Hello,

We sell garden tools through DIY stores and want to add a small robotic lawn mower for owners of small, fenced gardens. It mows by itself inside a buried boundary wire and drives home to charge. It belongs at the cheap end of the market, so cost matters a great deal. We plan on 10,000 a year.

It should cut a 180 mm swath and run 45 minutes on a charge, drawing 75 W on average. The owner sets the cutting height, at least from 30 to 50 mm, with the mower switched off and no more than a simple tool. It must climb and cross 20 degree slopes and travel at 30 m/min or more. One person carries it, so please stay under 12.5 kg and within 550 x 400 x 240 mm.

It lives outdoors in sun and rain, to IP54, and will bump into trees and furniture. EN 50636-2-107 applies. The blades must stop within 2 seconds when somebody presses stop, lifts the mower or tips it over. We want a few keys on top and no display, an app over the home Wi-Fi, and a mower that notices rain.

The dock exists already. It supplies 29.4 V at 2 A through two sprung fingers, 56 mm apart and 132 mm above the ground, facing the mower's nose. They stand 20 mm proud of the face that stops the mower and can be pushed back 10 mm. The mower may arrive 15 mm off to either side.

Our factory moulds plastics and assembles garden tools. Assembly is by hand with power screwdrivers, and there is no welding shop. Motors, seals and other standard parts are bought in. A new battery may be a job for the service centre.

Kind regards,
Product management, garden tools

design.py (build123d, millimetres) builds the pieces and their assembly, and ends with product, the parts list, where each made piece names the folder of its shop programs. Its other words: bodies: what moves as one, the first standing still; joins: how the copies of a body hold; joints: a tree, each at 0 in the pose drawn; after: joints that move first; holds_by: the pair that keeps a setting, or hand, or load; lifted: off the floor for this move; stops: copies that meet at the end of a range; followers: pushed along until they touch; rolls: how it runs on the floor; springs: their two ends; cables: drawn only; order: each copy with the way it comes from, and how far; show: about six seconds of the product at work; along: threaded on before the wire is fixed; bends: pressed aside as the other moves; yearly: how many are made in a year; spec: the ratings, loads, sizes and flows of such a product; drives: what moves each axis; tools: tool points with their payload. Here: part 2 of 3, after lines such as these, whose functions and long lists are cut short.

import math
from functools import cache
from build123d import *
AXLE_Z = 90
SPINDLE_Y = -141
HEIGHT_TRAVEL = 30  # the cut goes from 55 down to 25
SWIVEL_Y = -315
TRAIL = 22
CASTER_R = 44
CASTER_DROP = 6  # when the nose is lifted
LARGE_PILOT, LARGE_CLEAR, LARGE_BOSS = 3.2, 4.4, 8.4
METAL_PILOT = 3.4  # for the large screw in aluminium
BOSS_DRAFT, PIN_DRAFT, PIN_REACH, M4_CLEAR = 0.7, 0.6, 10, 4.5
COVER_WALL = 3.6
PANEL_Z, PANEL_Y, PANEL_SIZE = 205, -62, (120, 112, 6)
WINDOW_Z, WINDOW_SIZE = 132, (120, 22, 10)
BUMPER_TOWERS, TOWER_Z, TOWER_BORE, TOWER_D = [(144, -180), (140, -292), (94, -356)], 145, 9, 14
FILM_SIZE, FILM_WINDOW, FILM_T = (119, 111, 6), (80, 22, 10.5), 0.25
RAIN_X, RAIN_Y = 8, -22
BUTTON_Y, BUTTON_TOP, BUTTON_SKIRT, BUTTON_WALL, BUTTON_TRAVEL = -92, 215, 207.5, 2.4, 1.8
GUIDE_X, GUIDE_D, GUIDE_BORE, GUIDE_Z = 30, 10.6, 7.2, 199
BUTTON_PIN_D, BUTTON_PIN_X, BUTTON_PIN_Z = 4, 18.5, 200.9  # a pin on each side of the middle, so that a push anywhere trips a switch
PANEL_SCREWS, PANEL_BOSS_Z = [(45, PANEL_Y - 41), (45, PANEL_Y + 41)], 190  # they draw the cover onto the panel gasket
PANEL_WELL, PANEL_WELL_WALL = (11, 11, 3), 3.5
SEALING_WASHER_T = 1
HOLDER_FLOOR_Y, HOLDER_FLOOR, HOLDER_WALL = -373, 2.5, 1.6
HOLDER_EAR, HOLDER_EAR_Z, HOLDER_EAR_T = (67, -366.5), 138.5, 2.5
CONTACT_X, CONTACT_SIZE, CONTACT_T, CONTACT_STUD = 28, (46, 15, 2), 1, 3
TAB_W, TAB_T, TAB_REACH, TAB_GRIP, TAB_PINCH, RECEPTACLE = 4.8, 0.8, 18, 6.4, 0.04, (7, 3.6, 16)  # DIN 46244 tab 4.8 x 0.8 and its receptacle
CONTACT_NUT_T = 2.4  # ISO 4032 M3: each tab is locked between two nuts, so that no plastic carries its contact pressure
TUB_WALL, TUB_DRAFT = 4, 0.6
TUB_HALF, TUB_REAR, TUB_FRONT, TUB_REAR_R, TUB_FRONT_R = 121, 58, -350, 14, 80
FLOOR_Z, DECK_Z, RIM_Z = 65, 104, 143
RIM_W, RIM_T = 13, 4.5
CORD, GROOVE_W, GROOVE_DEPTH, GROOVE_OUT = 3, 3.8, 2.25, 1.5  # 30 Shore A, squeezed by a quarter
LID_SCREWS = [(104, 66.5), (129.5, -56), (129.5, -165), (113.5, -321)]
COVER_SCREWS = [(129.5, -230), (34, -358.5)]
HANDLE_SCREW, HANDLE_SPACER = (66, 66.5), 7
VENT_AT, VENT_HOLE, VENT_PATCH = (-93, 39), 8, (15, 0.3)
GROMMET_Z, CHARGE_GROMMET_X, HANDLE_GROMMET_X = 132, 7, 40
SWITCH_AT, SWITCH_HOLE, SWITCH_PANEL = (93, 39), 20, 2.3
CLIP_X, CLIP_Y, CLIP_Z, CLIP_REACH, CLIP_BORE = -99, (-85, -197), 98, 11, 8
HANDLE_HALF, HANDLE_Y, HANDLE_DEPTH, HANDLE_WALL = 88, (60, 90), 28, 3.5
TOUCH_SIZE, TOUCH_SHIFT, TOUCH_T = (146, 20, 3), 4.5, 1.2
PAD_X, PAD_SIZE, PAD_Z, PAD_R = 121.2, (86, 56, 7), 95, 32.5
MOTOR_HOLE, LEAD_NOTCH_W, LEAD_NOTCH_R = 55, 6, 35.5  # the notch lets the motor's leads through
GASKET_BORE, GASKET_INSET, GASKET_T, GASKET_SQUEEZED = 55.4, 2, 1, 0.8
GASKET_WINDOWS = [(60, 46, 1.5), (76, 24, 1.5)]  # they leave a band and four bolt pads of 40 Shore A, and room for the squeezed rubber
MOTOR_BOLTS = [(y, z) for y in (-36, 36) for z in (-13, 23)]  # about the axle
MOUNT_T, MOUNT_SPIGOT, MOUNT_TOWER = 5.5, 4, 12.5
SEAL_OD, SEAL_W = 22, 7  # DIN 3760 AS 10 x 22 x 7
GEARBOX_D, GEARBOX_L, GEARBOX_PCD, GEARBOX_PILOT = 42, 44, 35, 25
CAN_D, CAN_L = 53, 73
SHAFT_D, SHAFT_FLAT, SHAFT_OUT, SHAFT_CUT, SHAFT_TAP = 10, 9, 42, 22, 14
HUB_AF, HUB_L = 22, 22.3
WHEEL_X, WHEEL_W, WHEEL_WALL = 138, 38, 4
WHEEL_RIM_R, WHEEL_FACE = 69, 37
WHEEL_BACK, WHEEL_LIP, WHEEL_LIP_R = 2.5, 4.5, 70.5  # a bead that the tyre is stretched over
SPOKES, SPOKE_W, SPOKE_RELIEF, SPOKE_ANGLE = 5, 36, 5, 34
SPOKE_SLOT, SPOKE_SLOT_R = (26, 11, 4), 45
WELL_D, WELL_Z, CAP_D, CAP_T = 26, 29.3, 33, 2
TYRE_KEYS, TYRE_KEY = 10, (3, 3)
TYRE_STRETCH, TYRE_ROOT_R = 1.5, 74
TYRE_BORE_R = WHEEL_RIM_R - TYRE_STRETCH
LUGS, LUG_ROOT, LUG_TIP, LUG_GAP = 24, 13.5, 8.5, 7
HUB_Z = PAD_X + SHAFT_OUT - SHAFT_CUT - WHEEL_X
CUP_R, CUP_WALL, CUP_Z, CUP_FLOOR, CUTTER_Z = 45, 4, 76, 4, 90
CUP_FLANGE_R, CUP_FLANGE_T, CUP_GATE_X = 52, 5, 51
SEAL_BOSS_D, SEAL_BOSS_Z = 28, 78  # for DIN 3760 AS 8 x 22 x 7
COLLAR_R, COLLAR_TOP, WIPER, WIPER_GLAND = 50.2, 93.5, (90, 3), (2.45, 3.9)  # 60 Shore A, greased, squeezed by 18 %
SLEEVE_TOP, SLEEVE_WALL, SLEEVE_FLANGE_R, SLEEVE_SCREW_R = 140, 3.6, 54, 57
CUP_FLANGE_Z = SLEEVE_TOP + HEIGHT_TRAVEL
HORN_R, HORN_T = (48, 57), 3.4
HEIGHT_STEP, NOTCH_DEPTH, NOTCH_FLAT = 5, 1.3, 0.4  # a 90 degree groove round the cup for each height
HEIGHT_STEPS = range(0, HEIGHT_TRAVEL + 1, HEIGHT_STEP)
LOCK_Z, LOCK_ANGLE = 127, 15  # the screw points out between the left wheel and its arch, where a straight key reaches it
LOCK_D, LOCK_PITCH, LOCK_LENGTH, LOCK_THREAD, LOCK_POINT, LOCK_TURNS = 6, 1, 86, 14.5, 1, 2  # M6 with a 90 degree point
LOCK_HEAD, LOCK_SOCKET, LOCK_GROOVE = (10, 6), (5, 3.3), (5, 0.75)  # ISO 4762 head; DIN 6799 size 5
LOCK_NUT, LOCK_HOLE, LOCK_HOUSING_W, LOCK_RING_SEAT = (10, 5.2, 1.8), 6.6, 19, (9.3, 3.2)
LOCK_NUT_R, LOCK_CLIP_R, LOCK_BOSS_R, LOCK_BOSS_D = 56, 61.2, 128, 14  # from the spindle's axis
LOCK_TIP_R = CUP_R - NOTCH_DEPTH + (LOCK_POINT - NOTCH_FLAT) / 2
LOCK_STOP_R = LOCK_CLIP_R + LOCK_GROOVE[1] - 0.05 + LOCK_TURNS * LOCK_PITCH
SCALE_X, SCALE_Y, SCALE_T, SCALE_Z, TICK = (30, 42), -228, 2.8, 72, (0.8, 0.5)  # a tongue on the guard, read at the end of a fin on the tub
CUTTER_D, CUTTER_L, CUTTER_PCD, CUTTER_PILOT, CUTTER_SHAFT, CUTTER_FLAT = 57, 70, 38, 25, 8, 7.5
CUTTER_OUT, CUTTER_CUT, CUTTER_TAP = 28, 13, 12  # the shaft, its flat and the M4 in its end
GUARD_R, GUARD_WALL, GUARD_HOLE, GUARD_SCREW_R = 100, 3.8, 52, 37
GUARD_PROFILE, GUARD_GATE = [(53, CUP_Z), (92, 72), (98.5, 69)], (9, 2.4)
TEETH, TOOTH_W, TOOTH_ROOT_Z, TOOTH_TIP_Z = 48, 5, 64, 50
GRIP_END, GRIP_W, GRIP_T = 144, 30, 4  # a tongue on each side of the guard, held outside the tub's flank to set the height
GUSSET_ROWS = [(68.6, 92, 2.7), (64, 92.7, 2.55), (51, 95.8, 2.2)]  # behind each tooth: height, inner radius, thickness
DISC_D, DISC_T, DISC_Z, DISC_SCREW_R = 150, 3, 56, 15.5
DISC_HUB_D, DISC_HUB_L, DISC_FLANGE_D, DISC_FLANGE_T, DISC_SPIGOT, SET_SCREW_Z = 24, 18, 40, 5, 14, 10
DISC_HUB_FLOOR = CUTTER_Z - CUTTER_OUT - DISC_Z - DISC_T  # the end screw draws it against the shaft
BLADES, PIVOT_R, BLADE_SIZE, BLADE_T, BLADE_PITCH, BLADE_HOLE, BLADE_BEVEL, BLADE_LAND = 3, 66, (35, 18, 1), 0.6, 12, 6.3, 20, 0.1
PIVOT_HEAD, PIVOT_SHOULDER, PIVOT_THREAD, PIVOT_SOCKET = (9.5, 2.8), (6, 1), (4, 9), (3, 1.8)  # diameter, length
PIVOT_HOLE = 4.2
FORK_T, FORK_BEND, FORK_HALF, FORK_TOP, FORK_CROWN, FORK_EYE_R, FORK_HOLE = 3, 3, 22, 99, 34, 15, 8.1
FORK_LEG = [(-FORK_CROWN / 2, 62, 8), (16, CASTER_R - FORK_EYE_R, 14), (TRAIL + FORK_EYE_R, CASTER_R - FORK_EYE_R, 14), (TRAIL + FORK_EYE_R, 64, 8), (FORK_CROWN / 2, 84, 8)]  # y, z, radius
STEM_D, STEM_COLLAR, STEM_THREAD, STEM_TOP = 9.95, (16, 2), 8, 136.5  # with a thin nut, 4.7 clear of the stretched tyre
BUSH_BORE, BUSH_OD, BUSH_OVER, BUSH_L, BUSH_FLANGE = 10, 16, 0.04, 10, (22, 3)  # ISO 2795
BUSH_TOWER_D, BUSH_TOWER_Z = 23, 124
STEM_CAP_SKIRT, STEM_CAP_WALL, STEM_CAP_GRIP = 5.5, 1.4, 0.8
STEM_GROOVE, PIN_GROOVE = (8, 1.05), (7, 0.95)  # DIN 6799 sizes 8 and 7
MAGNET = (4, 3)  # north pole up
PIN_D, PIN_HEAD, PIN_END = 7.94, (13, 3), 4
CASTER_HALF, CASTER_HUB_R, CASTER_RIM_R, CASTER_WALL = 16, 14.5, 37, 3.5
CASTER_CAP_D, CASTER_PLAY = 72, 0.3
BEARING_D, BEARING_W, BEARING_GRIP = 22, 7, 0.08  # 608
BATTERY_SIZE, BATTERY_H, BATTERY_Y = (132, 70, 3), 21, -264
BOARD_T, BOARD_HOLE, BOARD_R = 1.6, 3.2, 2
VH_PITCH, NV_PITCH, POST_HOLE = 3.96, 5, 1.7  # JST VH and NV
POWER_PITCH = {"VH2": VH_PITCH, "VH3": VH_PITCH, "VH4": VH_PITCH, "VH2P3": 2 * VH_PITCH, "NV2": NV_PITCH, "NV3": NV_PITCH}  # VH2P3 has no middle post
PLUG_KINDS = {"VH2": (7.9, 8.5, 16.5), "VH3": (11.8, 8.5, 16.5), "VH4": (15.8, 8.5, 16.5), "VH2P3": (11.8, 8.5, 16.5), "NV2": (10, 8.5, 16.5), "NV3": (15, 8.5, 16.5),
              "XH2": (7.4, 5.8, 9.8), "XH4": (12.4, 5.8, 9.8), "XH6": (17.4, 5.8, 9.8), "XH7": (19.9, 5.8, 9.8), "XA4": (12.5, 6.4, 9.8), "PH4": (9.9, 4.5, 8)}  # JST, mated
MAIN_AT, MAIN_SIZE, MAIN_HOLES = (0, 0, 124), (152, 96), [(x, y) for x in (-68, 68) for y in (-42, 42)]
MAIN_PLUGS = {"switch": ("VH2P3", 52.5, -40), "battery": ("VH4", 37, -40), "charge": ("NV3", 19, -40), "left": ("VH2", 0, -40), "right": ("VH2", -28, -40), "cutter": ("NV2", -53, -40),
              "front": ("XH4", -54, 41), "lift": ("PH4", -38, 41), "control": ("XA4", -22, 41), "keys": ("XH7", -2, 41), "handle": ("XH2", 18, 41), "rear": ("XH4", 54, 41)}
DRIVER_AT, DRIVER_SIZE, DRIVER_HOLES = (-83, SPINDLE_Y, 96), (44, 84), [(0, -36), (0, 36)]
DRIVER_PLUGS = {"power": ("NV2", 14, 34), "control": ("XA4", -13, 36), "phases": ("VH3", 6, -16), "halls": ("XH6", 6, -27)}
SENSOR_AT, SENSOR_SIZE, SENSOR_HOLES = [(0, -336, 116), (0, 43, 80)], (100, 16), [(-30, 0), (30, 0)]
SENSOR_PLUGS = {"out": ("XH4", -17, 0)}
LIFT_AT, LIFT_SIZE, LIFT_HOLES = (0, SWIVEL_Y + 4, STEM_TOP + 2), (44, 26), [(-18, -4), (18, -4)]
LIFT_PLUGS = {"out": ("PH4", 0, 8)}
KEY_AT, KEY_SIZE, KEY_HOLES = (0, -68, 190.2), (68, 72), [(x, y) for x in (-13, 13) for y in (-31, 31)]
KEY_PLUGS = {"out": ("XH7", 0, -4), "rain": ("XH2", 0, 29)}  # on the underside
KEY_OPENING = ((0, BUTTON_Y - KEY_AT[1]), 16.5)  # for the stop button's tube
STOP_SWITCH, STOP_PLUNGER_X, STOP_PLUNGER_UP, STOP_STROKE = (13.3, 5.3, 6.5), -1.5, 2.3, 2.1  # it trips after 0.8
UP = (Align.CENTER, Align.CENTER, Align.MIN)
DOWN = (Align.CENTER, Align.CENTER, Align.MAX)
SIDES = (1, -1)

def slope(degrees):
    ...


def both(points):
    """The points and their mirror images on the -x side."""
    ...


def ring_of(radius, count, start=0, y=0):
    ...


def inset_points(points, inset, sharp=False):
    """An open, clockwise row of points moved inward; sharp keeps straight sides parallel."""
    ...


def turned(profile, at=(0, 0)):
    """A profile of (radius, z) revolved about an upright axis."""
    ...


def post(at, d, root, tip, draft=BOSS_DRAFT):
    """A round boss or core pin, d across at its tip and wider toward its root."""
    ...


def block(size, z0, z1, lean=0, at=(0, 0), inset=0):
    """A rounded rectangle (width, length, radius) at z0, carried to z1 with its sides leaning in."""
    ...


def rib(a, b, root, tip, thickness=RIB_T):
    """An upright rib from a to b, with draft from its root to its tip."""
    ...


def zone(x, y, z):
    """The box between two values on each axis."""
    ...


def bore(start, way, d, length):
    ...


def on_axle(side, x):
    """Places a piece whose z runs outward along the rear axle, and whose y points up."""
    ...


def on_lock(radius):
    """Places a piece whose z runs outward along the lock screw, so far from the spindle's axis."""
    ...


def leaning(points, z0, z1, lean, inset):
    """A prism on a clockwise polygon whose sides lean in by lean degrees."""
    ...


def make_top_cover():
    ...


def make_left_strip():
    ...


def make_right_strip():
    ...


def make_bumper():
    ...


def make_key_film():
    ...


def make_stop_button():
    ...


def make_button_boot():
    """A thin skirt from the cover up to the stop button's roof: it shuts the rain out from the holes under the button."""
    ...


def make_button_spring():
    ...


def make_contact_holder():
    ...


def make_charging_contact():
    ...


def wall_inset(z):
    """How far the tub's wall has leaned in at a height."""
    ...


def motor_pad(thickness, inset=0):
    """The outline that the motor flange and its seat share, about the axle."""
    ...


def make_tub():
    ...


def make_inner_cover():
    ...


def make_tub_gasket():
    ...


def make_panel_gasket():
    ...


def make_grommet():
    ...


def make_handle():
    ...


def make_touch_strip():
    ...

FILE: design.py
# ---------------------------------------------------------------- Wheel drives

def make_motor_flange():
    spigot_r, seal_z = MOTOR_HOLE / 2 - 0.15, MOUNT_TOWER - SEAL_W - 0.3
    with BuildPart() as flange:
        add(motor_pad(MOUNT_T))
        draft(flange.faces().filter_by(lambda face: abs(face.normal_at().Z) < 0.1), Plane.XY, 1.5)
        add(motor_pad(GASKET_SQUEEZED, GASKET_INSET - 0.4) - post((0, 0), 2 * spigot_r, -1, 2, 0), mode=Mode.SUBTRACT)  # bed for the gasket
        add(turned([(spigot_r - 3, 0), (spigot_r, 0), (spigot_r - 0.1, 0.6 - MOUNT_SPIGOT), (spigot_r - 0.7, -MOUNT_SPIGOT), (spigot_r - 2.8, -MOUNT_SPIGOT)]))
        add(post((0, 0), SEAL_OD + 5, MOUNT_T - 1, MOUNT_TOWER, 1.5))
        add([rib(a, b, MOUNT_T - 1, MOUNT_T + 4, 3) for a, b in zip(ring_of(SEAL_OD / 2 + 1, 4), ring_of(PAD_R - 2.5, 4))])
        # Pilot for the gearbox, way for its shaft, seat for the seal
        add(turned([(0, 0), (GEARBOX_PILOT / 2 + 0.15, 0), (GEARBOX_PILOT / 2 + 0.05, 2.7), (SHAFT_D / 2 + 1.5, 2.7), (SHAFT_D / 2 + 1.5, seal_z),
                    (SEAL_OD / 2, seal_z), (SEAL_OD / 2, MOUNT_TOWER - 0.5), (SEAL_OD / 2 + 0.5, MOUNT_TOWER), (0, MOUNT_TOWER)]), mode=Mode.SUBTRACT)
        add([post(at, M4_CLEAR, MOUNT_T, 0, 1.5) for at in MOTOR_BOLTS + ring_of(GEARBOX_PCD / 2, 4, 45)], mode=Mode.SUBTRACT)
    return flange.part


def make_flange_gasket():
    with BuildPart() as gasket:
        add(motor_pad(GASKET_T, GASKET_INSET))
        add([post((0, 0), GASKET_BORE, 0, GASKET_T, 0)] + [post(at, M4_CLEAR, 0, GASKET_T, 0) for at in MOTOR_BOLTS], mode=Mode.SUBTRACT)
        with BuildSketch(), Locations((0, PAD_Z - AXLE_Z)):
            for size in GASKET_WINDOWS:
                RectangleRounded(*size)
        extrude(amount=GASKET_T, mode=Mode.SUBTRACT)
    return gasket.part


def flatted(d, flat):
    """A shaft's section with its flat toward +x."""
    with BuildSketch() as section:
        Circle(d / 2)
        with Locations((flat, 0)):
            Rectangle(d, d, mode=Mode.SUBTRACT)
    return section.sketch


def make_wheel_hub():
    with BuildPart() as hub:
        with BuildSketch() as section:
            RegularPolygon(HUB_AF / 2, 6, major_radius=False)
            fillet(section.vertices(), 1.5)
            add(flatted(SHAFT_D + 0.06, SHAFT_FLAT + 0.06), mode=Mode.SUBTRACT)
        extrude(amount=HUB_L)
    return hub.part


def wheel_face(depth):
    """The dished face with its spokes, or what lies so far behind it."""
    half, floor = math.radians(180 / SPOKES), WHEEL_FACE - SPOKE_RELIEF - depth
    apex, far = SPOKE_W / 2 / math.sin(half), WHEEL_RIM_R + 10
    corners = [(far, -(far - apex) * math.tan(half)), (apex, 0), (far, (far - apex) * math.tan(half))]
    between = leaning(corners, floor, WHEEL_FACE + 1, -12, 1 - depth * 0.8)
    with BuildPart() as face:
        Cylinder(WHEEL_RIM_R - WHEEL_WALL / 2, WHEEL_FACE - depth, align=UP)
        with PolarLocations(0, SPOKES, 180 / SPOKES):
            add(between, mode=Mode.SUBTRACT)
        with PolarLocations(0, SPOKES):
            add(block(SPOKE_SLOT, floor + 2, WHEEL_FACE + 1, -12, (SPOKE_SLOT_R, 0), -depth * 0.8), mode=Mode.SUBTRACT)
        add(post((0, 0), WELL_D + 2 * depth, WHEEL_FACE + 1, WELL_Z - depth, 1 if depth else 0), mode=Mode.SUBTRACT)
    return face.part


def tyre_keys(play=0):
    """The rim's keys, or with play their slots in the tyre, which are open to the inside."""
    return [block((2 * TYRE_KEY[0] + play, TYRE_KEY[1] + play, 0.8), -1 if play else WHEEL_LIP, WHEEL_W - 6 + play, 0.55, (WHEEL_RIM_R - 1, 0)).rotate(Axis.Z, 360 * k / TYRE_KEYS) for k in range(TYRE_KEYS)]


def make_wheel_centre():
    inner, lean = WHEEL_RIM_R - WHEEL_WALL, 0.35
    socket_z = HUB_Z + 2
    with BuildPart() as wheel:
        add(wheel_face(0))
        add(wheel_face(WHEEL_WALL), mode=Mode.SUBTRACT)
        add(turned([(inner + lean, WHEEL_BACK), (WHEEL_LIP_R, WHEEL_BACK), (WHEEL_LIP_R, WHEEL_LIP), (WHEEL_RIM_R, WHEEL_LIP), (WHEEL_RIM_R - lean, WHEEL_W - 0.6),
                    (WHEEL_RIM_R - 1, WHEEL_W), (inner + 0.2, WHEEL_W), (inner, WHEEL_FACE - SPOKE_RELIEF - WHEEL_WALL / 2)]))
        add(tyre_keys())
        # Hexagon socket and ribs behind the face
        with BuildSketch(Plane.XY.offset(socket_z)):
            RegularPolygon(HUB_AF / 2 + 3.4, 6, major_radius=False)
        extrude(amount=WELL_Z - WHEEL_WALL / 2 - socket_z, taper=-0.6)
        add(Part() + [rib(a, b, WHEEL_FACE, socket_z + 2) for a, b in zip(ring_of(HUB_AF / 2, 2 * SPOKES), ring_of(inner + 1, 2 * SPOKES))] & wheel_face(WHEEL_WALL / 2))
        with BuildSketch(Plane.XY.offset(HUB_Z + HUB_L)):
            RegularPolygon(HUB_AF / 2 + 0.03, 6, major_radius=False)
        extrude(amount=-HUB_L, taper=-PIN_DRAFT, mode=Mode.SUBTRACT)
        with Locations((0, 0, WELL_Z)):
            Hole(2.75)
    return wheel.part


def make_tyre():
    row = (WHEEL_W - LUG_GAP) / 2
    with BuildPart() as tyre:
        with BuildSketch(Plane.XY, Plane.XY.offset(WHEEL_W - row)):
            with BuildSketch(mode=Mode.PRIVATE) as lug:
                Polygon((TYRE_ROOT_R - 2, -LUG_ROOT / 2 - 0.3), (AXLE_Z, -LUG_TIP / 2), (AXLE_Z, LUG_TIP / 2), (TYRE_ROOT_R - 2, LUG_ROOT / 2 + 0.3), align=None)
                fillet(lug.vertices().group_by(Axis.X)[-1], 2.5)
            with PolarLocations(0, LUGS):
                add(lug.sketch)
        extrude(amount=row)
        add(turned([(TYRE_BORE_R, 0), (TYRE_ROOT_R, 0), (TYRE_ROOT_R, WHEEL_W), (TYRE_BORE_R, WHEEL_W)]))
        add(post((0, 0), 2 * (WHEEL_LIP_R - TYRE_STRETCH), WHEEL_BACK, WHEEL_LIP, 0), mode=Mode.SUBTRACT)  # groove for the wheel's bead
        add(tyre_keys(0.2), mode=Mode.SUBTRACT)
    return tyre.part


def make_hub_cap():
    r, skirt = WELL_D / 2 + 0.45, -5  # a soft plug, squeezed in the well
    with BuildPart() as cap:
        add(turned([(0, 0.2), (r - 2.4, 0.2), (r - 2.2, skirt), (r - 0.8, skirt), (r, skirt + 2.2), (r, 0), (CAP_D / 2, 0), (CAP_D / 2, 0.8), (CAP_D / 2 - 2, CAP_T), (0, CAP_T)]))
    return cap.part


# ---------------------------------------------------------------- Cutter, about the spindle's axis

def cup_room():
    """The motor's room, with the recess for its pilot."""
    top = CUP_FLANGE_Z + CUP_FLANGE_T
    return post((0, 0), 2 * (CUP_R - CUP_WALL) - 2, top + 1, CUTTER_Z, 1) + post((0, 0), CUTTER_PILOT + 0.1, CUTTER_Z, CUTTER_Z - 2.3, 1.5)


def cup_skirt_room():
    """The hollow under the floor, with the bosses for the seal and for the guard's screws left standing."""
    under = CUTTER_Z - CUP_FLOOR
    lug = block((2 * LARGE_BOSS, LARGE_BOSS, 4), CUP_Z - 1, under + 1, -1.5, (GUARD_SCREW_R + LARGE_BOSS / 2, 0))
    bosses = [lug.rotate(Axis.Z, 90 * k) for k in range(4)] + [post((0, 0), SEAL_BOSS_D, under + 1, SEAL_BOSS_Z, 1.5)]
    return post((0, 0), 2 * (CUP_R - CUP_WALL) - 2, CUP_Z - 1, under, 1.5) - bosses


def make_motor_cup():
    top, seat = CUP_FLANGE_Z + CUP_FLANGE_T, SEAL_BOSS_Z + SEAL_W + 0.3
    root, flat, mouth = CUP_R - NOTCH_DEPTH, NOTCH_FLAT / 2, NOTCH_FLAT / 2 + NOTCH_DEPTH
    notches = [(r, LOCK_Z + step + z) for step in HEIGHT_STEPS for r, z in ((CUP_R, -mouth), (root, -flat), (root, flat), (CUP_R, mouth))]
    with BuildPart() as cup:
        add(turned([(0, CUP_Z), (CUP_R - 1, CUP_Z), (CUP_R, CUP_Z + 1), *notches, (CUP_R, CUP_FLANGE_Z), (CUP_FLANGE_R, CUP_FLANGE_Z), (CUP_FLANGE_R - 0.15, top), (0, top)]))
        add([cup_room(), cup_skirt_room()], mode=Mode.SUBTRACT)
        split(bisect_by=Plane((CUP_GATE_X, 0, CUP_FLANGE_Z), z_dir=(-1, 0, -slope(1))))  # flat for the gate
        add(block((HORN_T + 1.3, 20, 1), CUP_FLANGE_Z - 1, top, -1.5, (0, -HORN_R[0] - 9.5)).rotate(Axis.Z, LOCK_ANGLE), mode=Mode.SUBTRACT)  # notch for the sleeve's horn
        # Seat for the seal, way for the shaft
        add(turned([(0, SEAL_BOSS_Z), (SEAL_OD / 2 + 0.5, SEAL_BOSS_Z), (SEAL_OD / 2, SEAL_BOSS_Z + 0.5), (SEAL_OD / 2, seat), (0, seat)]), mode=Mode.SUBTRACT)
        add(post((0, 0), CUTTER_SHAFT + 6, seat, CUTTER_Z, 1.5), mode=Mode.SUBTRACT)
        add([post(at, M4_CLEAR, CUTTER_Z - CUP_FLOOR, CUTTER_Z, 1.5) for at in ring_of(CUTTER_PCD / 2, 4, 45)], mode=Mode.SUBTRACT)
        add([post(at, METAL_PILOT, CUP_Z, CUP_Z + 11, 0.5) for at in ring_of(GUARD_SCREW_R, 4)], mode=Mode.SUBTRACT)
    return cup.part


def sleeve_bore():
    return turned([(0, COLLAR_TOP - 1), (CUP_R + 0.65, COLLAR_TOP - 1), (CUP_R + 0.2, SLEEVE_TOP - 0.6), (CUP_R + 0.8, SLEEVE_TOP), (CUP_R + 0.8, SLEEVE_TOP + 1), (0, SLEEVE_TOP + 1)])


def lock_hole():
    return post((0, 0), LOCK_HOLE - 0.3, CUP_R + 50, CUP_R - 1, PIN_DRAFT).moved(Pos(0, 0, LOCK_Z) * Location(Plane.YZ))


def lock_core():
    """The hollow under the pockets of the lock's housing."""
    inner = CUP_R + SLEEVE_WALL + 0.4
    return block((LOCK_STOP_R - inner, LOCK_HOUSING_W - 2 * SLEEVE_WALL, 1), LOCK_Z - 6 - SLEEVE_WALL, COLLAR_TOP - 1, -0.55, ((LOCK_STOP_R + inner) / 2, 0))


def make_sleeve():
    """Its x runs along the lock screw."""
    flange, end, first = COLLAR_TOP + SLEEVE_WALL, LOCK_STOP_R + SLEEVE_WALL, 45 - LOCK_ANGLE
    across, height, collar = LOCK_NUT
    with BuildPart() as sleeve:
        with BuildSketch(Plane.XY.offset(COLLAR_TOP)):
            Circle(SLEEVE_FLANGE_R)
            for angle in (first, first + 90):
                SlotCenterToCenter(2 * SLEEVE_SCREW_R, 13, rotation=angle)
        extrude(amount=SLEEVE_WALL, taper=1)
        add(post((0, 0), 2 * (CUP_R + SLEEVE_WALL), COLLAR_TOP + 1, SLEEVE_TOP))
        add(block((end - CUP_R + 3, LOCK_HOUSING_W, 3), COLLAR_TOP, SLEEVE_TOP, 0.55, ((end + CUP_R - 3) / 2, 0), -0.2))
        add(rib((0, -HORN_R[0]), (0, -HORN_R[1]), COLLAR_TOP, CUP_FLANGE_Z + CUP_FLANGE_T, HORN_T))
        add([sleeve_bore(), lock_core()], mode=Mode.SUBTRACT)
        # Pockets for the nut, and for the clip that stops the screw; both are open at the top
        for inner, outer, width in ((LOCK_NUT_R - height - collar - 0.1, LOCK_NUT_R, across + 0.2), (LOCK_NUT_R + SLEEVE_WALL, LOCK_STOP_R, across + 2)):
            add(block((outer - inner, width, 0.4), LOCK_Z - 6, SLEEVE_TOP + 1, -0.55, ((outer + inner) / 2, 0)), mode=Mode.SUBTRACT)
        add(lock_hole(), mode=Mode.SUBTRACT)
        add([post(at, LARGE_CLEAR, COLLAR_TOP, flange, 0) for at in ring_of(SLEEVE_SCREW_R, 4, first)], mode=Mode.SUBTRACT)
    return sleeve.part


def make_lock_screw():
    """Its point, at z = 0, seats in one of the cup's grooves."""
    r, tip, (head, head_l), (groove, width), clip = LOCK_D / 2, LOCK_POINT / 2, LOCK_HEAD, LOCK_GROOVE, LOCK_CLIP_R - LOCK_TIP_R
    top = LOCK_LENGTH + head_l
    with BuildPart() as lock:
        add(turned([(0, 0), (tip, 0), (r, r - tip), (r, clip), (groove / 2, clip), (groove / 2, clip + width), (r, clip + width),
                    (r, LOCK_LENGTH), (head / 2, LOCK_LENGTH), (head / 2, top - 0.6), (head / 2 - 0.6, top), (0, top)]))
        with BuildSketch(Plane.XY.offset(top)):
            RegularPolygon(LOCK_SOCKET[0] / 2, 6, major_radius=False)
        extrude(amount=-LOCK_SOCKET[1], mode=Mode.SUBTRACT)
    return lock.part


def guard_body(depth):
    crest = inset_points([(0, CUP_Z)] + GUARD_PROFILE + [(GUARD_R, TOOTH_ROOT_Z)], depth, True)
    return turned(crest[:-1] + [(GUARD_R - depth, TOOTH_ROOT_Z), (0, TOOTH_ROOT_Z)])


def scale_ticks():
    """One for each height, long and short in turn."""
    front, (left, right), (width, depth) = SCALE_Y - SPINDLE_Y - SCALE_T / 2, SCALE_X, TICK
    starts = [left + 2, (left + right) / 2]
    return [zone((starts[k % 2], right + 1), (front - 1, front + depth), (SCALE_Z + step - width / 2, SCALE_Z + step + width / 2)) for k, step in enumerate(HEIGHT_STEPS)]


def make_blade_guard():
    tooth = block((GUARD_WALL - 0.4, TOOTH_W + 0.3, 0.5), TOOTH_ROOT_Z, TOOTH_TIP_Z, 1, (GUARD_R - GUARD_WALL / 2, 0))
    grip = block((GRIP_END - GUARD_R + 3, GRIP_W, 3), TOOTH_ROOT_Z, TOOTH_ROOT_Z - GRIP_T, 1, ((GRIP_END + GUARD_R - 3) / 2, 0))
    back = GUARD_R - GUARD_WALL / 2 - 0.6
    gusset = Solid.make_loft([Wire.make_polygon([(r, -t / 2, z), (back, -t / 2, z), (back, t / 2, z), (r, t / 2, z)]) for z, r, t in GUSSET_ROWS], ruled=True)
    with BuildPart() as guard:
        add(guard_body(0))
        add(block((GUARD_GATE[0], 3, 0.5), TOOTH_ROOT_Z, TOOTH_ROOT_Z + GUARD_GATE[1], 1, (0, GUARD_R - 1.5)))  # flat for the gate
        add(rib(*[(x, SCALE_Y - SPINDLE_Y) for x in SCALE_X], SCALE_Z - 4, SCALE_Z + HEIGHT_TRAVEL + 1.2, SCALE_T))
        add([guard_body(GUARD_WALL), *scale_ticks()], mode=Mode.SUBTRACT)
        with PolarLocations(0, TEETH):
            add(tooth + gusset)
        with PolarLocations(0, 2):
            add(grip)
        with Locations((0, 0, CUP_Z)):
            Hole(GUARD_HOLE / 2)
            with PolarLocations(GUARD_SCREW_R, 4):
                Hole(LARGE_CLEAR / 2)
    return guard.part


def make_disc_hub():
    r, flange, spigot, hole = DISC_HUB_D / 2, DISC_FLANGE_D / 2, DISC_SPIGOT / 2, CUTTER_SHAFT / 2
    with BuildPart() as hub:
        add(turned([(M4_CLEAR / 2, -DISC_T), (spigot - 0.5, -DISC_T), (spigot, 0.5 - DISC_T), (spigot, 0), (flange - 0.5, 0), (flange, 0.5), (flange, DISC_FLANGE_T),
                    (r, DISC_FLANGE_T), (r, DISC_HUB_L - 0.5), (r - 0.5, DISC_HUB_L), (hole + 0.4, DISC_HUB_L), (hole, DISC_HUB_L - 0.4),
                    (hole, DISC_HUB_FLOOR), (M4_CLEAR / 2, DISC_HUB_FLOOR)]))
        add([post(at, 4, 0, DISC_FLANGE_T, 0) for at in ring_of(DISC_SCREW_R, 3, 60)], mode=Mode.SUBTRACT)  # M4
        add(bore((0, 0, SET_SCREW_Z), (1, 0, 0), 5, r + 1), mode=Mode.SUBTRACT)  # M5
    return hub.part


def make_cutter_disc():
    with BuildPart() as disc:
        with BuildSketch():
            Circle(DISC_D / 2)
            Circle(DISC_SPIGOT / 2 + 0.1, mode=Mode.SUBTRACT)
            with Locations(*ring_of(DISC_SCREW_R, 3, 60)):
                Circle(M4_CLEAR / 2, mode=Mode.SUBTRACT)
            with Locations(*ring_of(PIVOT_R, BLADES)):
                Circle(PIVOT_HOLE / 2, mode=Mode.SUBTRACT)
        extrude(amount=DISC_T)
    return disc.part


def make_blade():
    """Reversible: it hangs on either hole, and both long edges cut."""
    half, run = BLADE_SIZE[1] / 2, (BLADE_T - BLADE_LAND) / slope(BLADE_BEVEL)
    with BuildPart() as blade:
        with BuildSketch():
            RectangleRounded(*BLADE_SIZE)
            with Locations(*both([(BLADE_PITCH / 2, 0)])):
                Circle(BLADE_HOLE / 2, mode=Mode.SUBTRACT)
        extrude(amount=BLADE_T)
        with BuildSketch(Plane.YZ):
            for side in SIDES:
                Polygon((side * half, BLADE_LAND), (side * half, BLADE_T), (side * (half - run), BLADE_T), align=None)
        extrude(amount=BLADE_SIZE[0], both=True, mode=Mode.SUBTRACT)
    return blade.part


def make_blade_screw():
    """The shoulder bears on the disc at z = 0, and leaves the blade free to swing."""
    (head, head_l), (shoulder, shoulder_l), (d, length) = PIVOT_HEAD, PIVOT_SHOULDER, PIVOT_THREAD
    top = -shoulder_l - head_l
    with BuildPart() as pivot:
        add(turned([(0, top), (head / 2 - 0.6, top), (head / 2, top + 0.6), (head / 2, -shoulder_l), (shoulder / 2, -shoulder_l), (shoulder / 2, 0),
                    (d / 2 - 0.23, 0), (d / 2 - 0.23, 0.8), (d / 2, 0.8), (d / 2, length), (0, length)]))
        with BuildSketch(Plane.XY.offset(top)):
            RegularPolygon(PIVOT_SOCKET[0] / 2, 6, major_radius=False)
        extrude(amount=PIVOT_SOCKET[1], mode=Mode.SUBTRACT)
    return pivot.part


# ---------------------------------------------------------------- Caster, about the swivel's axis

def fork_cheek():
    """A leg's outline in (y, z): upright under the crown, then swept back to the eye."""
    with BuildSketch() as leg:
        Polygon((-FORK_CROWN / 2, FORK_TOP + 1), *[(y, z) for y, z, _ in FORK_LEG], (FORK_CROWN / 2, FORK_TOP + 1), align=None)
        for y, z, radius in FORK_LEG:
            fillet(leg.vertices().sort_by_distance((y, z, 0))[0], radius)
    return leg.sketch


def make_caster_fork():
    with BuildPart() as fork:
        with BuildSketch(Plane.XZ):
            for by, mode in ((FORK_T, Mode.ADD), (0, Mode.SUBTRACT)):
                RectangleRounded(2 * (FORK_HALF + by), 2 * (FORK_TOP - FORK_T + by), FORK_BEND + by, mode=mode)
        extrude(amount=50, both=True)
        with BuildSketch(Plane.YZ):
            add(fork_cheek())
            with Locations((TRAIL, CASTER_R)):
                Circle(FORK_HOLE / 2, mode=Mode.SUBTRACT)
        extrude(amount=50, both=True, mode=Mode.INTERSECT)
        with Locations((0, 0, FORK_TOP)):
            Hole(FORK_HOLE / 2, 2 * FORK_T)
    return fork.part


STEM_CLIP_Z = BUSH_TOWER_Z + BUSH_FLANGE[1] + CASTER_DROP
PIN_SPAN = 2 * (FORK_HALF + FORK_T)
PIN_CLIP_Z = PIN_SPAN + 2 * CASTER_PLAY


def make_caster_stem():
    """Its collar sits on the fork at z = 0."""
    r, collar, top, clip = STEM_D / 2, STEM_COLLAR[0] / 2, STEM_TOP - FORK_TOP, STEM_CLIP_Z - FORK_TOP
    groove, pocket = STEM_GROOVE[0] / 2, MAGNET[0] / 2 + 0.05
    with BuildPart() as stem:
        add(turned([(0, -STEM_THREAD), (3.2, -STEM_THREAD), (4, 0.8 - STEM_THREAD), (4, -2), (3.1, -2), (3.1, 0), (collar, 0), (collar, STEM_COLLAR[1]), (r, STEM_COLLAR[1]),  # M8 with its relief
                    (r, clip), (groove, clip), (groove, clip + STEM_GROOVE[1]), (r, clip + STEM_GROOVE[1]), (r, top - 0.5), (r - 0.5, top),
                    (pocket, top), (pocket, top - MAGNET[1]), (0, top - MAGNET[1])]))
    return stem.part


def stem_cap_body(depth):
    """What the cap encloses: the tower's top, the bush's flange, the clip and the stem; or with a depth its outside."""
    steps = [((BUSH_TOWER_D - STEM_CAP_GRIP) / 2, BUSH_FLANGE[1]), (STEM_GROOVE[0] + 0.8, STEM_CLIP_Z - BUSH_TOWER_Z + 1.6), (STEM_D / 2 + 0.8, STEM_TOP - BUSH_TOWER_Z + 0.5)]
    profile, z0 = [(0, -STEM_CAP_SKIRT)], -STEM_CAP_SKIRT
    for r, z in steps:
        profile += [(r + depth + 0.1, z0), (r + depth, z + depth * 0.7)]
        z0 = z + depth * 0.7
    return turned(profile + [(0, z0)])


def make_stem_cap():
    """It shuts the caster's tower from the inside of the tub; z = 0 is the tower's top."""
    with BuildPart() as cap:
        add(stem_cap_body(STEM_CAP_WALL))
        add(stem_cap_body(0), mode=Mode.SUBTRACT)
    return cap.part


def make_caster_axle():
    r, head, groove, end = PIN_D / 2, PIN_HEAD[0] / 2, PIN_GROOVE[0] / 2, PIN_SPAN + PIN_END
    with BuildPart() as axle:
        add(turned([(0, -PIN_HEAD[1]), (head, -PIN_HEAD[1]), (head, 0), (r, 0), (r, PIN_CLIP_Z), (groove, PIN_CLIP_Z), (groove, PIN_CLIP_Z + PIN_GROOVE[1]),
                    (r, PIN_CLIP_Z + PIN_GROOVE[1]), (r, end - 0.6), (r - 0.6, end), (0, end)]))
    return axle.part

def make_caster_wheel():
    seat, shoulder, web, inner = (BEARING_D - BEARING_GRIP) / 2, CASTER_HALF - BEARING_W, CASTER_WALL / 2, CASTER_RIM_R - CASTER_WALL
    hub = [(seat - 1.2, 0), (seat - 1.05, shoulder), (seat, shoulder), (seat, CASTER_HALF - 0.5), (seat + 0.5, CASTER_HALF), (CASTER_HUB_R - 0.7, CASTER_HALF), (CASTER_HUB_R - 0.4, web)]
    rim = [(inner - 0.3, web), (inner, CASTER_HALF), (CASTER_RIM_R - 0.8, CASTER_HALF), (CASTER_RIM_R, 0)]
    with BuildPart() as wheel:
        add(turned(hub + rim))
        add([rib(a, b, 0, CASTER_HALF - 3, 2) for a, b in zip(ring_of(CASTER_HUB_R - 1.5, 6), ring_of(inner + 1, 6))])
        mirror(about=Plane.XY)
    return wheel.part


def make_caster_tyre():
    inner = CASTER_RIM_R - 1.7  # stretched over the crowned rim
    with BuildPart() as tyre:
        with BuildSketch(Plane.XZ) as section:
            with BuildLine():
                Polyline((CASTER_R - 2, CASTER_HALF), (inner, CASTER_HALF), (inner, -CASTER_HALF), (CASTER_R - 2, -CASTER_HALF))
                ThreePointArc((CASTER_R - 2, -CASTER_HALF), (CASTER_R, 0), (CASTER_R - 2, CASTER_HALF))
            make_face()
            fillet(section.vertices().group_by(Axis.X)[-1], 3)
        revolve(axis=Axis.Z)
    return tyre.part


def make_caster_cap():
    """Spacer and dust shield in one; z = 0 bears on the bearing's inner ring."""
    length, r = FORK_HALF - CASTER_HALF - CASTER_PLAY, CASTER_CAP_D / 2
    with BuildPart() as cap:
        add(turned([(4.1, 0), (6.2, 0), (6.3, 1), (r, 1), (r - 1, 3), (6.8, 3), (6.7, length), (4.2, length)]))
    return cap.part


# ---------------------------------------------------------------- Circuit boards, bare

def board(size, holes, plugs, *openings):
    """The laminate with its screw holes, and the large holes for the power plugs' pins."""
    pins = [(x + POWER_PITCH[kind] * (k - (int(kind[2]) - 1) / 2), y) for kind, x, y in plugs.values() if kind in POWER_PITCH for k in range(int(kind[2]))]
    with BuildPart() as laminate:
        with BuildSketch():
            RectangleRounded(*size, BOARD_R)
            for at, d in [(at, BOARD_HOLE) for at in holes] + [(at, POST_HOLE) for at in pins] + list(openings):
                with Locations(at):
                    Circle(d / 2, mode=Mode.SUBTRACT)
        extrude(amount=BOARD_T)
    return laminate.part


def make_main_board():
    return board(MAIN_SIZE, MAIN_HOLES, MAIN_PLUGS)


def make_blade_driver():
    return board(DRIVER_SIZE, DRIVER_HOLES, DRIVER_PLUGS)


def make_wire_sensor():
    return board(SENSOR_SIZE, SENSOR_HOLES, SENSOR_PLUGS)


def make_lift_sensor():
    return board(LIFT_SIZE, LIFT_HOLES, LIFT_PLUGS)


def make_key_board():
    return board(KEY_SIZE, KEY_HOLES, KEY_PLUGS, KEY_OPENING)


# ---------------------------------------------------------------- Bought units and standard parts

def make_gearbox():
    with BuildPart() as gearbox:
        Cylinder(GEARBOX_D / 2, GEARBOX_L, align=DOWN)
        chamfer(gearbox.edges().group_by(Axis.Z)[-1], 0.5)
        Cylinder(GEARBOX_PILOT / 2, 2.5, align=UP)
        Cylinder(SHAFT_D / 2 + 0.05, 32, mode=Mode.SUBTRACT)
        with PolarLocations(GEARBOX_PCD / 2, 4, 45):
            Hole(2, 9)
    return gearbox.part


def make_drive_motor():
    r, end = CAN_D / 2, -GEARBOX_L - CAN_L
    with BuildPart() as motor:
        add(turned([(0, -GEARBOX_L), (r - 1, -GEARBOX_L), (r, -GEARBOX_L - 1), (r, -GEARBOX_L - 5), (r - 0.3, -GEARBOX_L - 5), (r - 0.3, end + 12), (r, end + 12), (r, end + 1), (r - 1, end), (0, end)]))
        add(bore((r - 1, 0, end + 6), (1, 0, 0), 7, 2), mode=Mode.SUBTRACT)  # where the leads leave
    return motor.part


def make_drive_shaft():
    with BuildPart() as shaft:
        add(post((0, 0), SHAFT_D, -16, SHAFT_OUT, 0))
        chamfer(shaft.edges().group_by(Axis.Z)[-1], 0.5)
        with Locations((SHAFT_FLAT, 0, SHAFT_OUT)):
            Box(SHAFT_D, SHAFT_D, SHAFT_CUT, align=DOWN, mode=Mode.SUBTRACT)
        with Locations((0, 0, SHAFT_OUT)):
            Hole(2.5, SHAFT_TAP)
    return shaft.part


def make_cutter_motor():
    r = CUTTER_D / 2
    with BuildPart() as motor:
        add(turned([(0, -2), (CUTTER_PILOT / 2, -2), (CUTTER_PILOT / 2, 0), (r, 0), (r, 9), (r - 0.5, 9), (r - 0.5, CUTTER_L - 14), (r, CUTTER_L - 14), (r, CUTTER_L - 2), (r - 2, CUTTER_L), (0, CUTTER_L)]))
        add(post((0, 0), CUTTER_SHAFT + 0.1, -3, 30, 0), mode=Mode.SUBTRACT)
        add([post(at, 4, 0, 8, 0) for at in ring_of(CUTTER_PCD / 2, 4, 45)], mode=Mode.SUBTRACT)
    return motor.part


def make_cutter_shaft():
    with BuildPart() as shaft:
        add(post((0, 0), CUTTER_SHAFT - 0.01, 30, -CUTTER_OUT, 0))
        chamfer(shaft.edges().group_by(Axis.Z)[0], 0.8)
        with Locations((CUTTER_FLAT, 0, -CUTTER_OUT)):
            Box(CUTTER_SHAFT, CUTTER_SHAFT, CUTTER_CUT, align=UP, mode=Mode.SUBTRACT)
        add(post((0, 0), 4, -CUTTER_OUT, CUTTER_TAP - CUTTER_OUT, 0), mode=Mode.SUBTRACT)
    return shaft.part


def make_battery():
    with BuildPart() as pack:
        add(block(BATTERY_SIZE, 0, BATTERY_H))
        fillet(pack.faces().filter_by(Plane.XY).edges(), 2.5)
    return pack.part


def lip_seal(shaft):
    r, outer = shaft / 2, SEAL_OD / 2
    return turned([(outer - 0.4, 0), (outer, 0.7), (outer, SEAL_W), (r + 1.5, SEAL_W), (r, SEAL_W - 0.3), (r, SEAL_W - 0.8), (r + 1.5, 5), (r, 2), (r + 1.6, 0.4), (r + 2.5, 0.4), (r + 2.2, 5), (outer - 1.6, 5), (outer - 1.6, 0)])


def o_ring(inside, cord_d):
    with BuildPart() as ring:
        Torus((inside + cord_d) / 2, cord_d / 2)
    return ring.part


def tube(inside, outside, length):
    return turned([(inside / 2, 0), (outside / 2, 0), (outside / 2, length), (inside / 2, length)])


def make_bush():
    (flange, t), inside, r = BUSH_FLANGE, BUSH_BORE / 2, (BUSH_OD + BUSH_OVER) / 2
    return turned([(inside, t), (flange / 2, t), (flange / 2, 0), (r, 0), (r, t - BUSH_L + 0.4), (r - 0.4, t - BUSH_L), (inside, t - BUSH_L)])


def e_clip(groove, outside=0):
    d, width = groove
    with BuildPart() as clip:
        with BuildSketch():
            Circle(outside / 2 or d)
            Circle(d / 2, mode=Mode.SUBTRACT)
            Polygon((0, -0.41 * d), (d + 1, -0.47 * d), (d + 1, 0.47 * d), (0, 0.41 * d), align=None, mode=Mode.SUBTRACT)
        extrude(amount=width - 0.05)
    return clip.part


def screw(d, length, head_d, head_h, socket=0, pointed=False, flange=0):
    """A pan head with a cross recess, or with socket a cap head; the shank points to -z."""
    r, head = d / 2, head_d / 2
    tip = [(0.1 * d, -length), (r, 0.8 * d - length)] if pointed else [(0.39 * d, -length), (r, 0.12 * d - length)]
    rim = [(flange / 2, 0), (flange / 2, 0.8), (head, 0.8)] if flange else [(head, 0)]
    crown = [(head, 0.9 * head_h), (0.9 * head, head_h)] if socket else [(head, 0.55 * head_h), (0.66 * head, head_h)]
    with BuildPart() as fastener:
        add(turned([(0, -length), *tip, (r, 0), *rim, *crown, (0, head_h)]))
        with BuildSketch(Plane.XY.offset(head_h)):
            if socket:
                RegularPolygon(socket / 2, 6, major_radius=False)
            else:
                Rectangle(d, d / 4)
                Rectangle(d / 4, d)
        extrude(amount=-0.55 * head_h, mode=Mode.SUBTRACT)
    return fastener.part


def tapping(d, length):
    return screw(d, length, 1.9 * d, 0.83 * d, pointed=True)


def nut(d, across, height, collar=0):
    with BuildPart() as hexagon:
        with BuildSketch():
            RegularPolygon(across / 2, 6, major_radius=False)
        extrude(amount=height)
        if collar:
            Cylinder(across / 2 - 0.3, height + collar, align=UP)
        Cylinder(d / 2, 4 * height, mode=Mode.SUBTRACT)
    return hexagon.part


def make_set_screw():
    with BuildPart() as grub:
        add(turned([(0, -8), (1.9, -8), (2.5, -7.4), (2.5, 0), (0, 0)]))
        with BuildSketch():
            RegularPolygon(1.25, 6, major_radius=False)
        extrude(amount=-3, mode=Mode.SUBTRACT)
    return grub.part


TAG_T, TAG_REACH, TAG_RISE = 0.6, 13, 1.7


def ring_terminal(hole):
    with BuildPart() as tag:
        with BuildSketch():
            Circle(hole / 2 + 1.7)
            Rectangle(8, 3, align=(Align.MIN, Align.CENTER))
            Circle(hole / 2, mode=Mode.SUBTRACT)
        extrude(amount=TAG_T)
        add(bore((6, 0, TAG_RISE), (1, 0, 0), 3.2, TAG_REACH - 6))
    return tag.part


def make_contact_tab():
    with BuildPart() as tab:
        with BuildSketch():
            Circle(CONTACT_STUD / 2 + 2)
            Rectangle(TAB_REACH, TAB_W, align=(Align.MIN, Align.CENTER))
            Circle(CONTACT_STUD / 2 + 0.1, mode=Mode.SUBTRACT)
        extrude(amount=TAB_T)
    return tab.part


def make_contact_plug():
    """Its mouth is at z = 0, and its wire leaves downward."""
    with BuildPart() as receptacle:
        Box(*RECEPTACLE, align=DOWN)
        fillet(receptacle.edges().filter_by(Axis.Z), 1)
        Box(TAB_W, TAB_T - TAB_PINCH, TAB_GRIP, align=DOWN, mode=Mode.SUBTRACT)
    return receptacle.part


def make_cable_clip():
    with BuildPart() as clip:
        with BuildSketch(Plane.XZ):
            with Locations((-CLIP_REACH, CLIP_BORE / 2 + 1.1)):
                Circle(CLIP_BORE / 2 + 1)
            with Locations((-CLIP_REACH, 0)):
                Rectangle(CLIP_REACH + 5, 2, align=(Align.MIN, Align.MIN))
            with Locations((-CLIP_REACH, CLIP_BORE / 2 + 1.1)):
                Circle(CLIP_BORE / 2, mode=Mode.SUBTRACT)
        extrude(amount=5, both=True)
        Cylinder(2.15, 6, mode=Mode.SUBTRACT)
    return clip.part


def plug(kind):
    """A keyed wire plug, latched in its board socket."""
    length, width, height = PLUG_KINDS[kind]
    with BuildPart() as pair:
        Box(length, width, 0.7 * height, align=UP)
        Box(length - 1.6, width - 1.6, height, align=UP)
        with Locations((0, width / 2 - 0.8, 0)):
            Box(3, 1.6, 0.9 * height, align=UP)
    return pair.part


def make_switch_body():
    r = SWITCH_HOLE / 2 - 0.15
    with BuildPart() as body:
        Cylinder(SWITCH_HOLE / 2 + 1.5, 2, align=UP)
        fillet(body.edges().group_by(Axis.Z)[-1], 1)
        Cylinder(r, 14, align=DOWN)
        with BuildSketch(Plane.XZ):  # sprung wings
            for side in SIDES:
                Polygon(*[(side * (r + x), z) for x, z in ((-1, -SWITCH_PANEL), (0.9, -SWITCH_PANEL), (-0.2, -13), (-1, -13))], align=None)
        extrude(amount=2.5, both=True)
        Sphere(8.5, mode=Mode.SUBTRACT)
        with Locations((-VH_PITCH / 2, 0, -13.5), (VH_PITCH / 2, 0, -13.5)):
            Box(0.8, 4.8, 8.5, align=DOWN)
    return body.part


def make_switch_rocker():
    with BuildPart() as rocker:
        Sphere(8.3)
        with BuildSketch(Plane.YZ):
            Polygon((-10, -4), (10, -4), (10, 5.4), (0, 1.8), (-10, 1.8), align=None)
        extrude(amount=10, both=True, mode=Mode.INTERSECT)
    return rocker.part


def make_stop_switch():
    with BuildPart() as case:
        Box(*STOP_SWITCH, align=UP)
        chamfer(case.edges().filter_by(Axis.Y), 0.4)
        with Locations((STOP_PLUNGER_X, 0, STOP_SWITCH[2])):
            Hole(0.85, 3.6)
    return case.part


def make_stop_plunger():
    return post((STOP_PLUNGER_X, 0), 1.6, STOP_SWITCH[2] - 1.2, STOP_SWITCH[2] + STOP_PLUNGER_UP, 0)


# ---------------------------------------------------------------- Places

FLIP = Rot(180, 0, 0)
SPINDLE = Pos(0, SPINDLE_Y, 0)
SWIVEL = Pos(0, SWIVEL_Y, 0)
CASTER = Location(Plane((0, SWIVEL_Y + TRAIL, CASTER_R), x_dir=(0, 1, 0), z_dir=(1, 0, 0)))
MAIN_SWITCH = Pos(*SWITCH_AT, FLOOR_Z) * FLIP
STOPS = [Pos(side * (BUTTON_PIN_X + STOP_PLUNGER_X), BUTTON_Y, KEY_AT[2] + BOARD_T) * Rot(0, 0, 90 + side * 90) for side in SIDES]
RIM_UNDER = RIM_Z - RIM_T
TOUCH_Z = RIM_UNDER - HANDLE_WALL - TOUCH_T
PANEL_UNDER = PANEL_Z - COVER_WALL
HOLDER_BACK = HOLDER_FLOOR_Y + HOLDER_FLOOR
TAB_SEAT = HOLDER_BACK + CONTACT_NUT_T
TAB_Y, RECEPTACLE_Z = TAB_SEAT + TAB_T / 2, WINDOW_Z - TAB_REACH + TAB_GRIP
DISC_TOP = DISC_Z + DISC_T
PIVOTS = ring_of(PIVOT_R, BLADES, 0, SPINDLE_Y)
BOARDS = {"Main board-1": (MAIN_AT, MAIN_HOLES, MAIN_PLUGS), "Blade driver-1": (DRIVER_AT, DRIVER_HOLES, DRIVER_PLUGS),
          "Wire sensor-1": (SENSOR_AT[0], SENSOR_HOLES, SENSOR_PLUGS), "Wire sensor-2": (SENSOR_AT[1], SENSOR_HOLES, SENSOR_PLUGS),
          "Lift sensor-1": (LIFT_AT, LIFT_HOLES, LIFT_PLUGS), "Key board-1": (KEY_AT, KEY_HOLES, KEY_PLUGS)}
PLUG_NAMES = {"VH2": "Power plug", "VH3": "Phase plug", "VH4": "Battery plug", "VH2P3": "Switch plug", "NV2": "Cutter plug", "NV3": "Charge plug",
              "XH2": "Two-way plug", "XH4": "Four-way plug", "XH6": "Six-way plug", "XH7": "Seven-way plug", "XA4": "Control plug", "PH4": "Lift plug"}


def down_at(points, z):
    return [Pos(x, y, z) for x, y in points]


def up_at(points, z):
    return [Pos(x, y, z) * FLIP for x, y in points]


def facing(x, y, z, way):
    """Places a piece whose z points along +y or -y."""
    return Location(Plane((x, y, z), x_dir=(1, 0, 0), z_dir=(0, way, 0)))


def wheel(side, z=0):
    return on_axle(side, WHEEL_X + z) * Rot(0, 0, 90 + side * (90 + SPOKE_ANGLE))


def board_face(name):
    """The face that carries a board's plugs and screw heads."""
    at = BOARDS[name][0]
    return Pos(*at) * Rot(0, 180, 0) if name == "Key board-1" else Pos(*at) * Pos(0, 0, BOARD_T)


def plugs_of(kind):
    return [(name, board_face(name) * Pos(x, y)) for name, (_, _, plugs) in BOARDS.items() for k, x, y in plugs.values() if k == kind]


def plug_top(name, label):
    kind, x, y = BOARDS[name][2][label]
    return tuple((board_face(name) * Pos(x, y, PLUG_KINDS[kind][2])).position)


BOARD_SCREWS = [(name, board_face(name) * Pos(x, y)) for name, (_, holes, _) in BOARDS.items() for x, y in holes]
GROMMETS = [facing(x, TUB_FRONT + TUB_WALL + wall_inset(GROMMET_Z), GROMMET_Z, 1) for x in (CHARGE_GROMMET_X, -CHARGE_GROMMET_X)]
GROMMETS += [facing(HANDLE_GROMMET_X, TUB_REAR - TUB_WALL - wall_inset(GROMMET_Z), GROMMET_Z, -1)]

if __name__ == "__main__":
    gearbox, drive_motor, drive_shaft, motor_flange, shaft_seal = make_gearbox(), make_drive_motor(), make_drive_shaft(), make_motor_flange(), lip_seal(SHAFT_D)
    wheel_hub, wheel_centre, tyre, hub_cap = make_wheel_hub(), make_wheel_centre(), make_tyre(), make_hub_cap()
    blade, blade_screw, bush, grommet, caster_cap = make_blade(), make_blade_screw(), make_bush(), make_grommet(), make_caster_cap()
    contact, spring, cable_clip, wire_sensor = make_charging_contact(), make_button_spring(), make_cable_clip(), make_wire_sensor()
    screw_13, screw_16, screw_19, screw_32, small_screw = tapping(3.9, 13), tapping(3.9, 16), tapping(3.9, 19), tapping(3.9, 32), tapping(2.9, 9.5)
    cap_m4x10, cap_m4x12, cap_m4x20 = screw(4, 10, 7, 4, 3), screw(4, 12, 7, 4, 3), screw(4, 20, 7, 4, 3)
    pan_m4x8, pan_m3, pan_m5 = screw(4, 8, 8, 3.1), screw(3, 12, 5.6, 2.4), screw(5, 16, 9.5, 3.7)
    flange_screw, lock_nut, nut_m3, stud, washer = screw(2.9, 9.5, 5.5, 2.4, pointed=True, flange=9), nut(4, 7, 3.2, 1.8), nut(3, 5.5, 2.4, 1.6), post((0, 0), 3, 0, 10, 0), tube(5.3, 15, 1)
    flange_gasket, small_tag, inner_ring, outer_ring = make_flange_gasket(), ring_terminal(3.2), tube(8, 12.5, BEARING_W), tube(12.8, BEARING_D, BEARING_W)
    stop_switch, stop_plunger, small_seal, large_seal = make_stop_switch(), make_stop_plunger(), tube(3.2, 7, SEALING_WASHER_T), tube(4.3, 9, SEALING_WASHER_T)
    contact_tab, contact_nut, contact_plug, plugs = make_contact_tab(), nut(CONTACT_STUD, 5.5, CONTACT_NUT_T), make_contact_plug(), {kind: plug(kind) for kind in PLUG_KINDS}
    bearing_places = [CASTER * Pos(0, 0, z) for z in (CASTER_HALF - BEARING_W, -CASTER_HALF)]
    assembly = Compound(children=[
        Location() * make_tub(),  # Tub-1
        Location() * make_inner_cover(),  # Inner cover-1
        Location() * make_top_cover(),  # Top cover-1
        Location() * make_left_strip(),  # Left strip-1
        Location() * make_right_strip(),  # Right strip-1
        Location() * make_bumper(),  # Bumper-1
        Location() * make_handle(),  # Handle-1
        Location() * make_contact_holder(),  # Contact holder-1
        Pos(0, 0, RIM_Z - GROOVE_DEPTH / 2) * make_tub_gasket(),  # Tub gasket-1
        Pos(0, PANEL_Y, PANEL_UNDER - GROOVE_DEPTH / 2) * make_panel_gasket(),  # Panel gasket-1
        *[place * screw_16 for place in up_at(both(LID_SCREWS), RIM_UNDER)],  # Lid screw
        *[place * screw_13 for place in up_at(both(PANEL_SCREWS), PANEL_BOSS_Z - PANEL_WELL_WALL)],  # Panel screw
        *[place * screw_19 for place in up_at(both(COVER_SCREWS), RIM_UNDER)],  # Cover screw
        *[place * screw_16 for place in up_at(both(BUMPER_TOWERS), TOWER_Z - 3)],  # Bumper screw
        Pos(0, HANDLE_SCREW[1], TOUCH_Z) * make_touch_strip(),  # Touch strip-1
        Pos(*HANDLE_SCREW, TOUCH_Z) * Rot(0, 180, 0) * ring_terminal(4.3),  # Handle tag-1
        *[Pos(side * HANDLE_SCREW[0], HANDLE_SCREW[1], TOUCH_Z - TAG_T * (side > 0)) * FLIP * screw_32 for side in SIDES],  # Handle screw
        *[place * grommet for place in GROMMETS],  # Grommet
        Pos(*VENT_AT, FLOOR_Z + TUB_WALL) * post((0, 0), VENT_PATCH[0], 0, VENT_PATCH[1], 0),  # Vent-1
        # Key panel, stop button, rain electrodes
        Pos(0, PANEL_Y, PANEL_Z) * make_key_film(),  # Key film-1
        Pos(0, BUTTON_Y, 0) * make_stop_button(),  # Stop button-1
        *[place * spring for place in down_at(both([(GUIDE_X, BUTTON_Y)]), PANEL_Z)],  # Button spring
        *[place * flange_screw for place in up_at(both([(GUIDE_X, BUTTON_Y)]), GUIDE_Z)],  # Button screw
        Pos(0, BUTTON_Y, PANEL_Z) * make_button_boot(),  # Button boot-1
        *[place * stop_switch for place in STOPS],  # Stop switch
        *[place * stop_plunger for place in STOPS],  # Stop plunger
        *[place * small_seal for place in down_at(both([(RAIN_X, RAIN_Y)]), PANEL_Z + FILM_T)],  # Rain washer
        *[place * pan_m3 for place in down_at(both([(RAIN_X, RAIN_Y)]), PANEL_Z + FILM_T + SEALING_WASHER_T)],  # Rain electrode
        *[Pos(side * RAIN_X, RAIN_Y, PANEL_UNDER) * Rot(0, 0, 90 - side * 90) * FLIP * small_tag for side in SIDES],  # Rain tag
        *[place * nut_m3 for place in up_at(both([(RAIN_X, RAIN_Y)]), PANEL_UNDER - TAG_T)],  # Rain nut
        # Charging contacts
        *[facing(side * CONTACT_X, HOLDER_FLOOR_Y - CONTACT_T, WINDOW_Z, 1) * contact for side in SIDES],  # Charging contact
        *[facing(side * CONTACT_X, HOLDER_FLOOR_Y - CONTACT_T, WINDOW_Z, 1) * stud for side in SIDES],  # Contact stud
        *[facing(side * CONTACT_X, TAB_SEAT, WINDOW_Z, 1) * Rot(0, 0, 90) * contact_tab for side in SIDES],  # Contact tab
        *[facing(side * CONTACT_X, y, WINDOW_Z, 1) * contact_nut for y in (TAB_SEAT + TAB_T, HOLDER_BACK) for side in SIDES],  # Contact nut
        *[Pos(side * CONTACT_X, TAB_Y, RECEPTACLE_Z) * contact_plug for side in SIDES],  # Contact plug
        *[place * small_screw for place in up_at(both([HOLDER_EAR]), HOLDER_EAR_Z - HOLDER_EAR_T)],  # Holder screw
        # Wheel drives, left and right
        *[on_axle(side, PAD_X) * gearbox for side in SIDES],  # Gearbox
        *[on_axle(side, PAD_X) * Rot(0, 0, 90 + side * 90) * drive_motor for side in SIDES],  # Drive motor
        *[wheel(side, PAD_X - WHEEL_X) * drive_shaft for side in SIDES],  # Drive shaft
        *[on_axle(side, PAD_X) * motor_flange for side in SIDES],  # Motor flange
        *[on_axle(side, PAD_X + MOUNT_TOWER - SEAL_W - 0.3) * shaft_seal for side in SIDES],  # Shaft seal
        *[on_axle(side, PAD_X) * flange_gasket for side in SIDES],  # Flange gasket
        *[on_axle(side, PAD_X + MOUNT_T) * Pos(*at) * cap_m4x12 for side in SIDES for at in ring_of(GEARBOX_PCD / 2, 4, 45)],  # Gearbox screw
        *[on_axle(side, PAD_X + MOUNT_T) * Pos(*at) * large_seal for side in SIDES for at in MOTOR_BOLTS],  # Flange washer
        *[on_axle(side, PAD_X + MOUNT_T + SEALING_WASHER_T) * Pos(*at) * cap_m4x20 for side in SIDES for at in MOTOR_BOLTS],  # Flange bolt
        *[on_axle(side, TUB_HALF - TUB_WALL - wall_inset(AXLE_Z + z)) * Pos(y, z) * FLIP * lock_nut for side in SIDES for y, z in MOTOR_BOLTS],  # Flange nut
        *[wheel(side, HUB_Z) * wheel_hub for side in SIDES],  # Wheel hub
        *[wheel(side) * wheel_centre for side in SIDES],  # Wheel centre
        *[wheel(side) * tyre for side in SIDES],  # Tyre
        *[wheel(side, WELL_Z) * washer for side in SIDES],  # Wheel washer
        *[wheel(side, WELL_Z + 1) * pan_m5 for side in SIDES],  # Wheel screw
        *[wheel(side, WHEEL_FACE) * hub_cap for side in SIDES],  # Hub cap
        # Height slide
        SPINDLE * Rot(0, 0, LOCK_ANGLE) * make_sleeve(),  # Sleeve-1
        *[place * screw_13 for place in down_at(ring_of(SLEEVE_SCREW_R, 4, 45, SPINDLE_Y), COLLAR_TOP + SLEEVE_WALL)],  # Sleeve screw
        Pos(0, SPINDLE_Y, COLLAR_TOP - WIPER_GLAND[1] / 2) * o_ring(*WIPER),  # Wiper ring-1
        on_lock(LOCK_NUT_R) * FLIP * Rot(0, 0, 30) * nut(LOCK_D, *LOCK_NUT),  # Lock nut-1
        on_lock(LOCK_TIP_R) * make_lock_screw(),  # Lock screw-1
        on_lock(LOCK_CLIP_R) * Rot(0, 0, -90) * e_clip(LOCK_GROOVE, 11),  # Lock clip-1
        on_lock(LOCK_BOSS_R - LOCK_RING_SEAT[1] + 1) * o_ring(LOCK_D, 2),  # Lock ring-1
        # Cutter
        SPINDLE * make_motor_cup(),  # Motor cup-1
        SPINDLE * Pos(0, 0, SEAL_BOSS_Z + SEAL_W + 0.3) * FLIP * lip_seal(CUTTER_SHAFT),  # Cutter seal-1
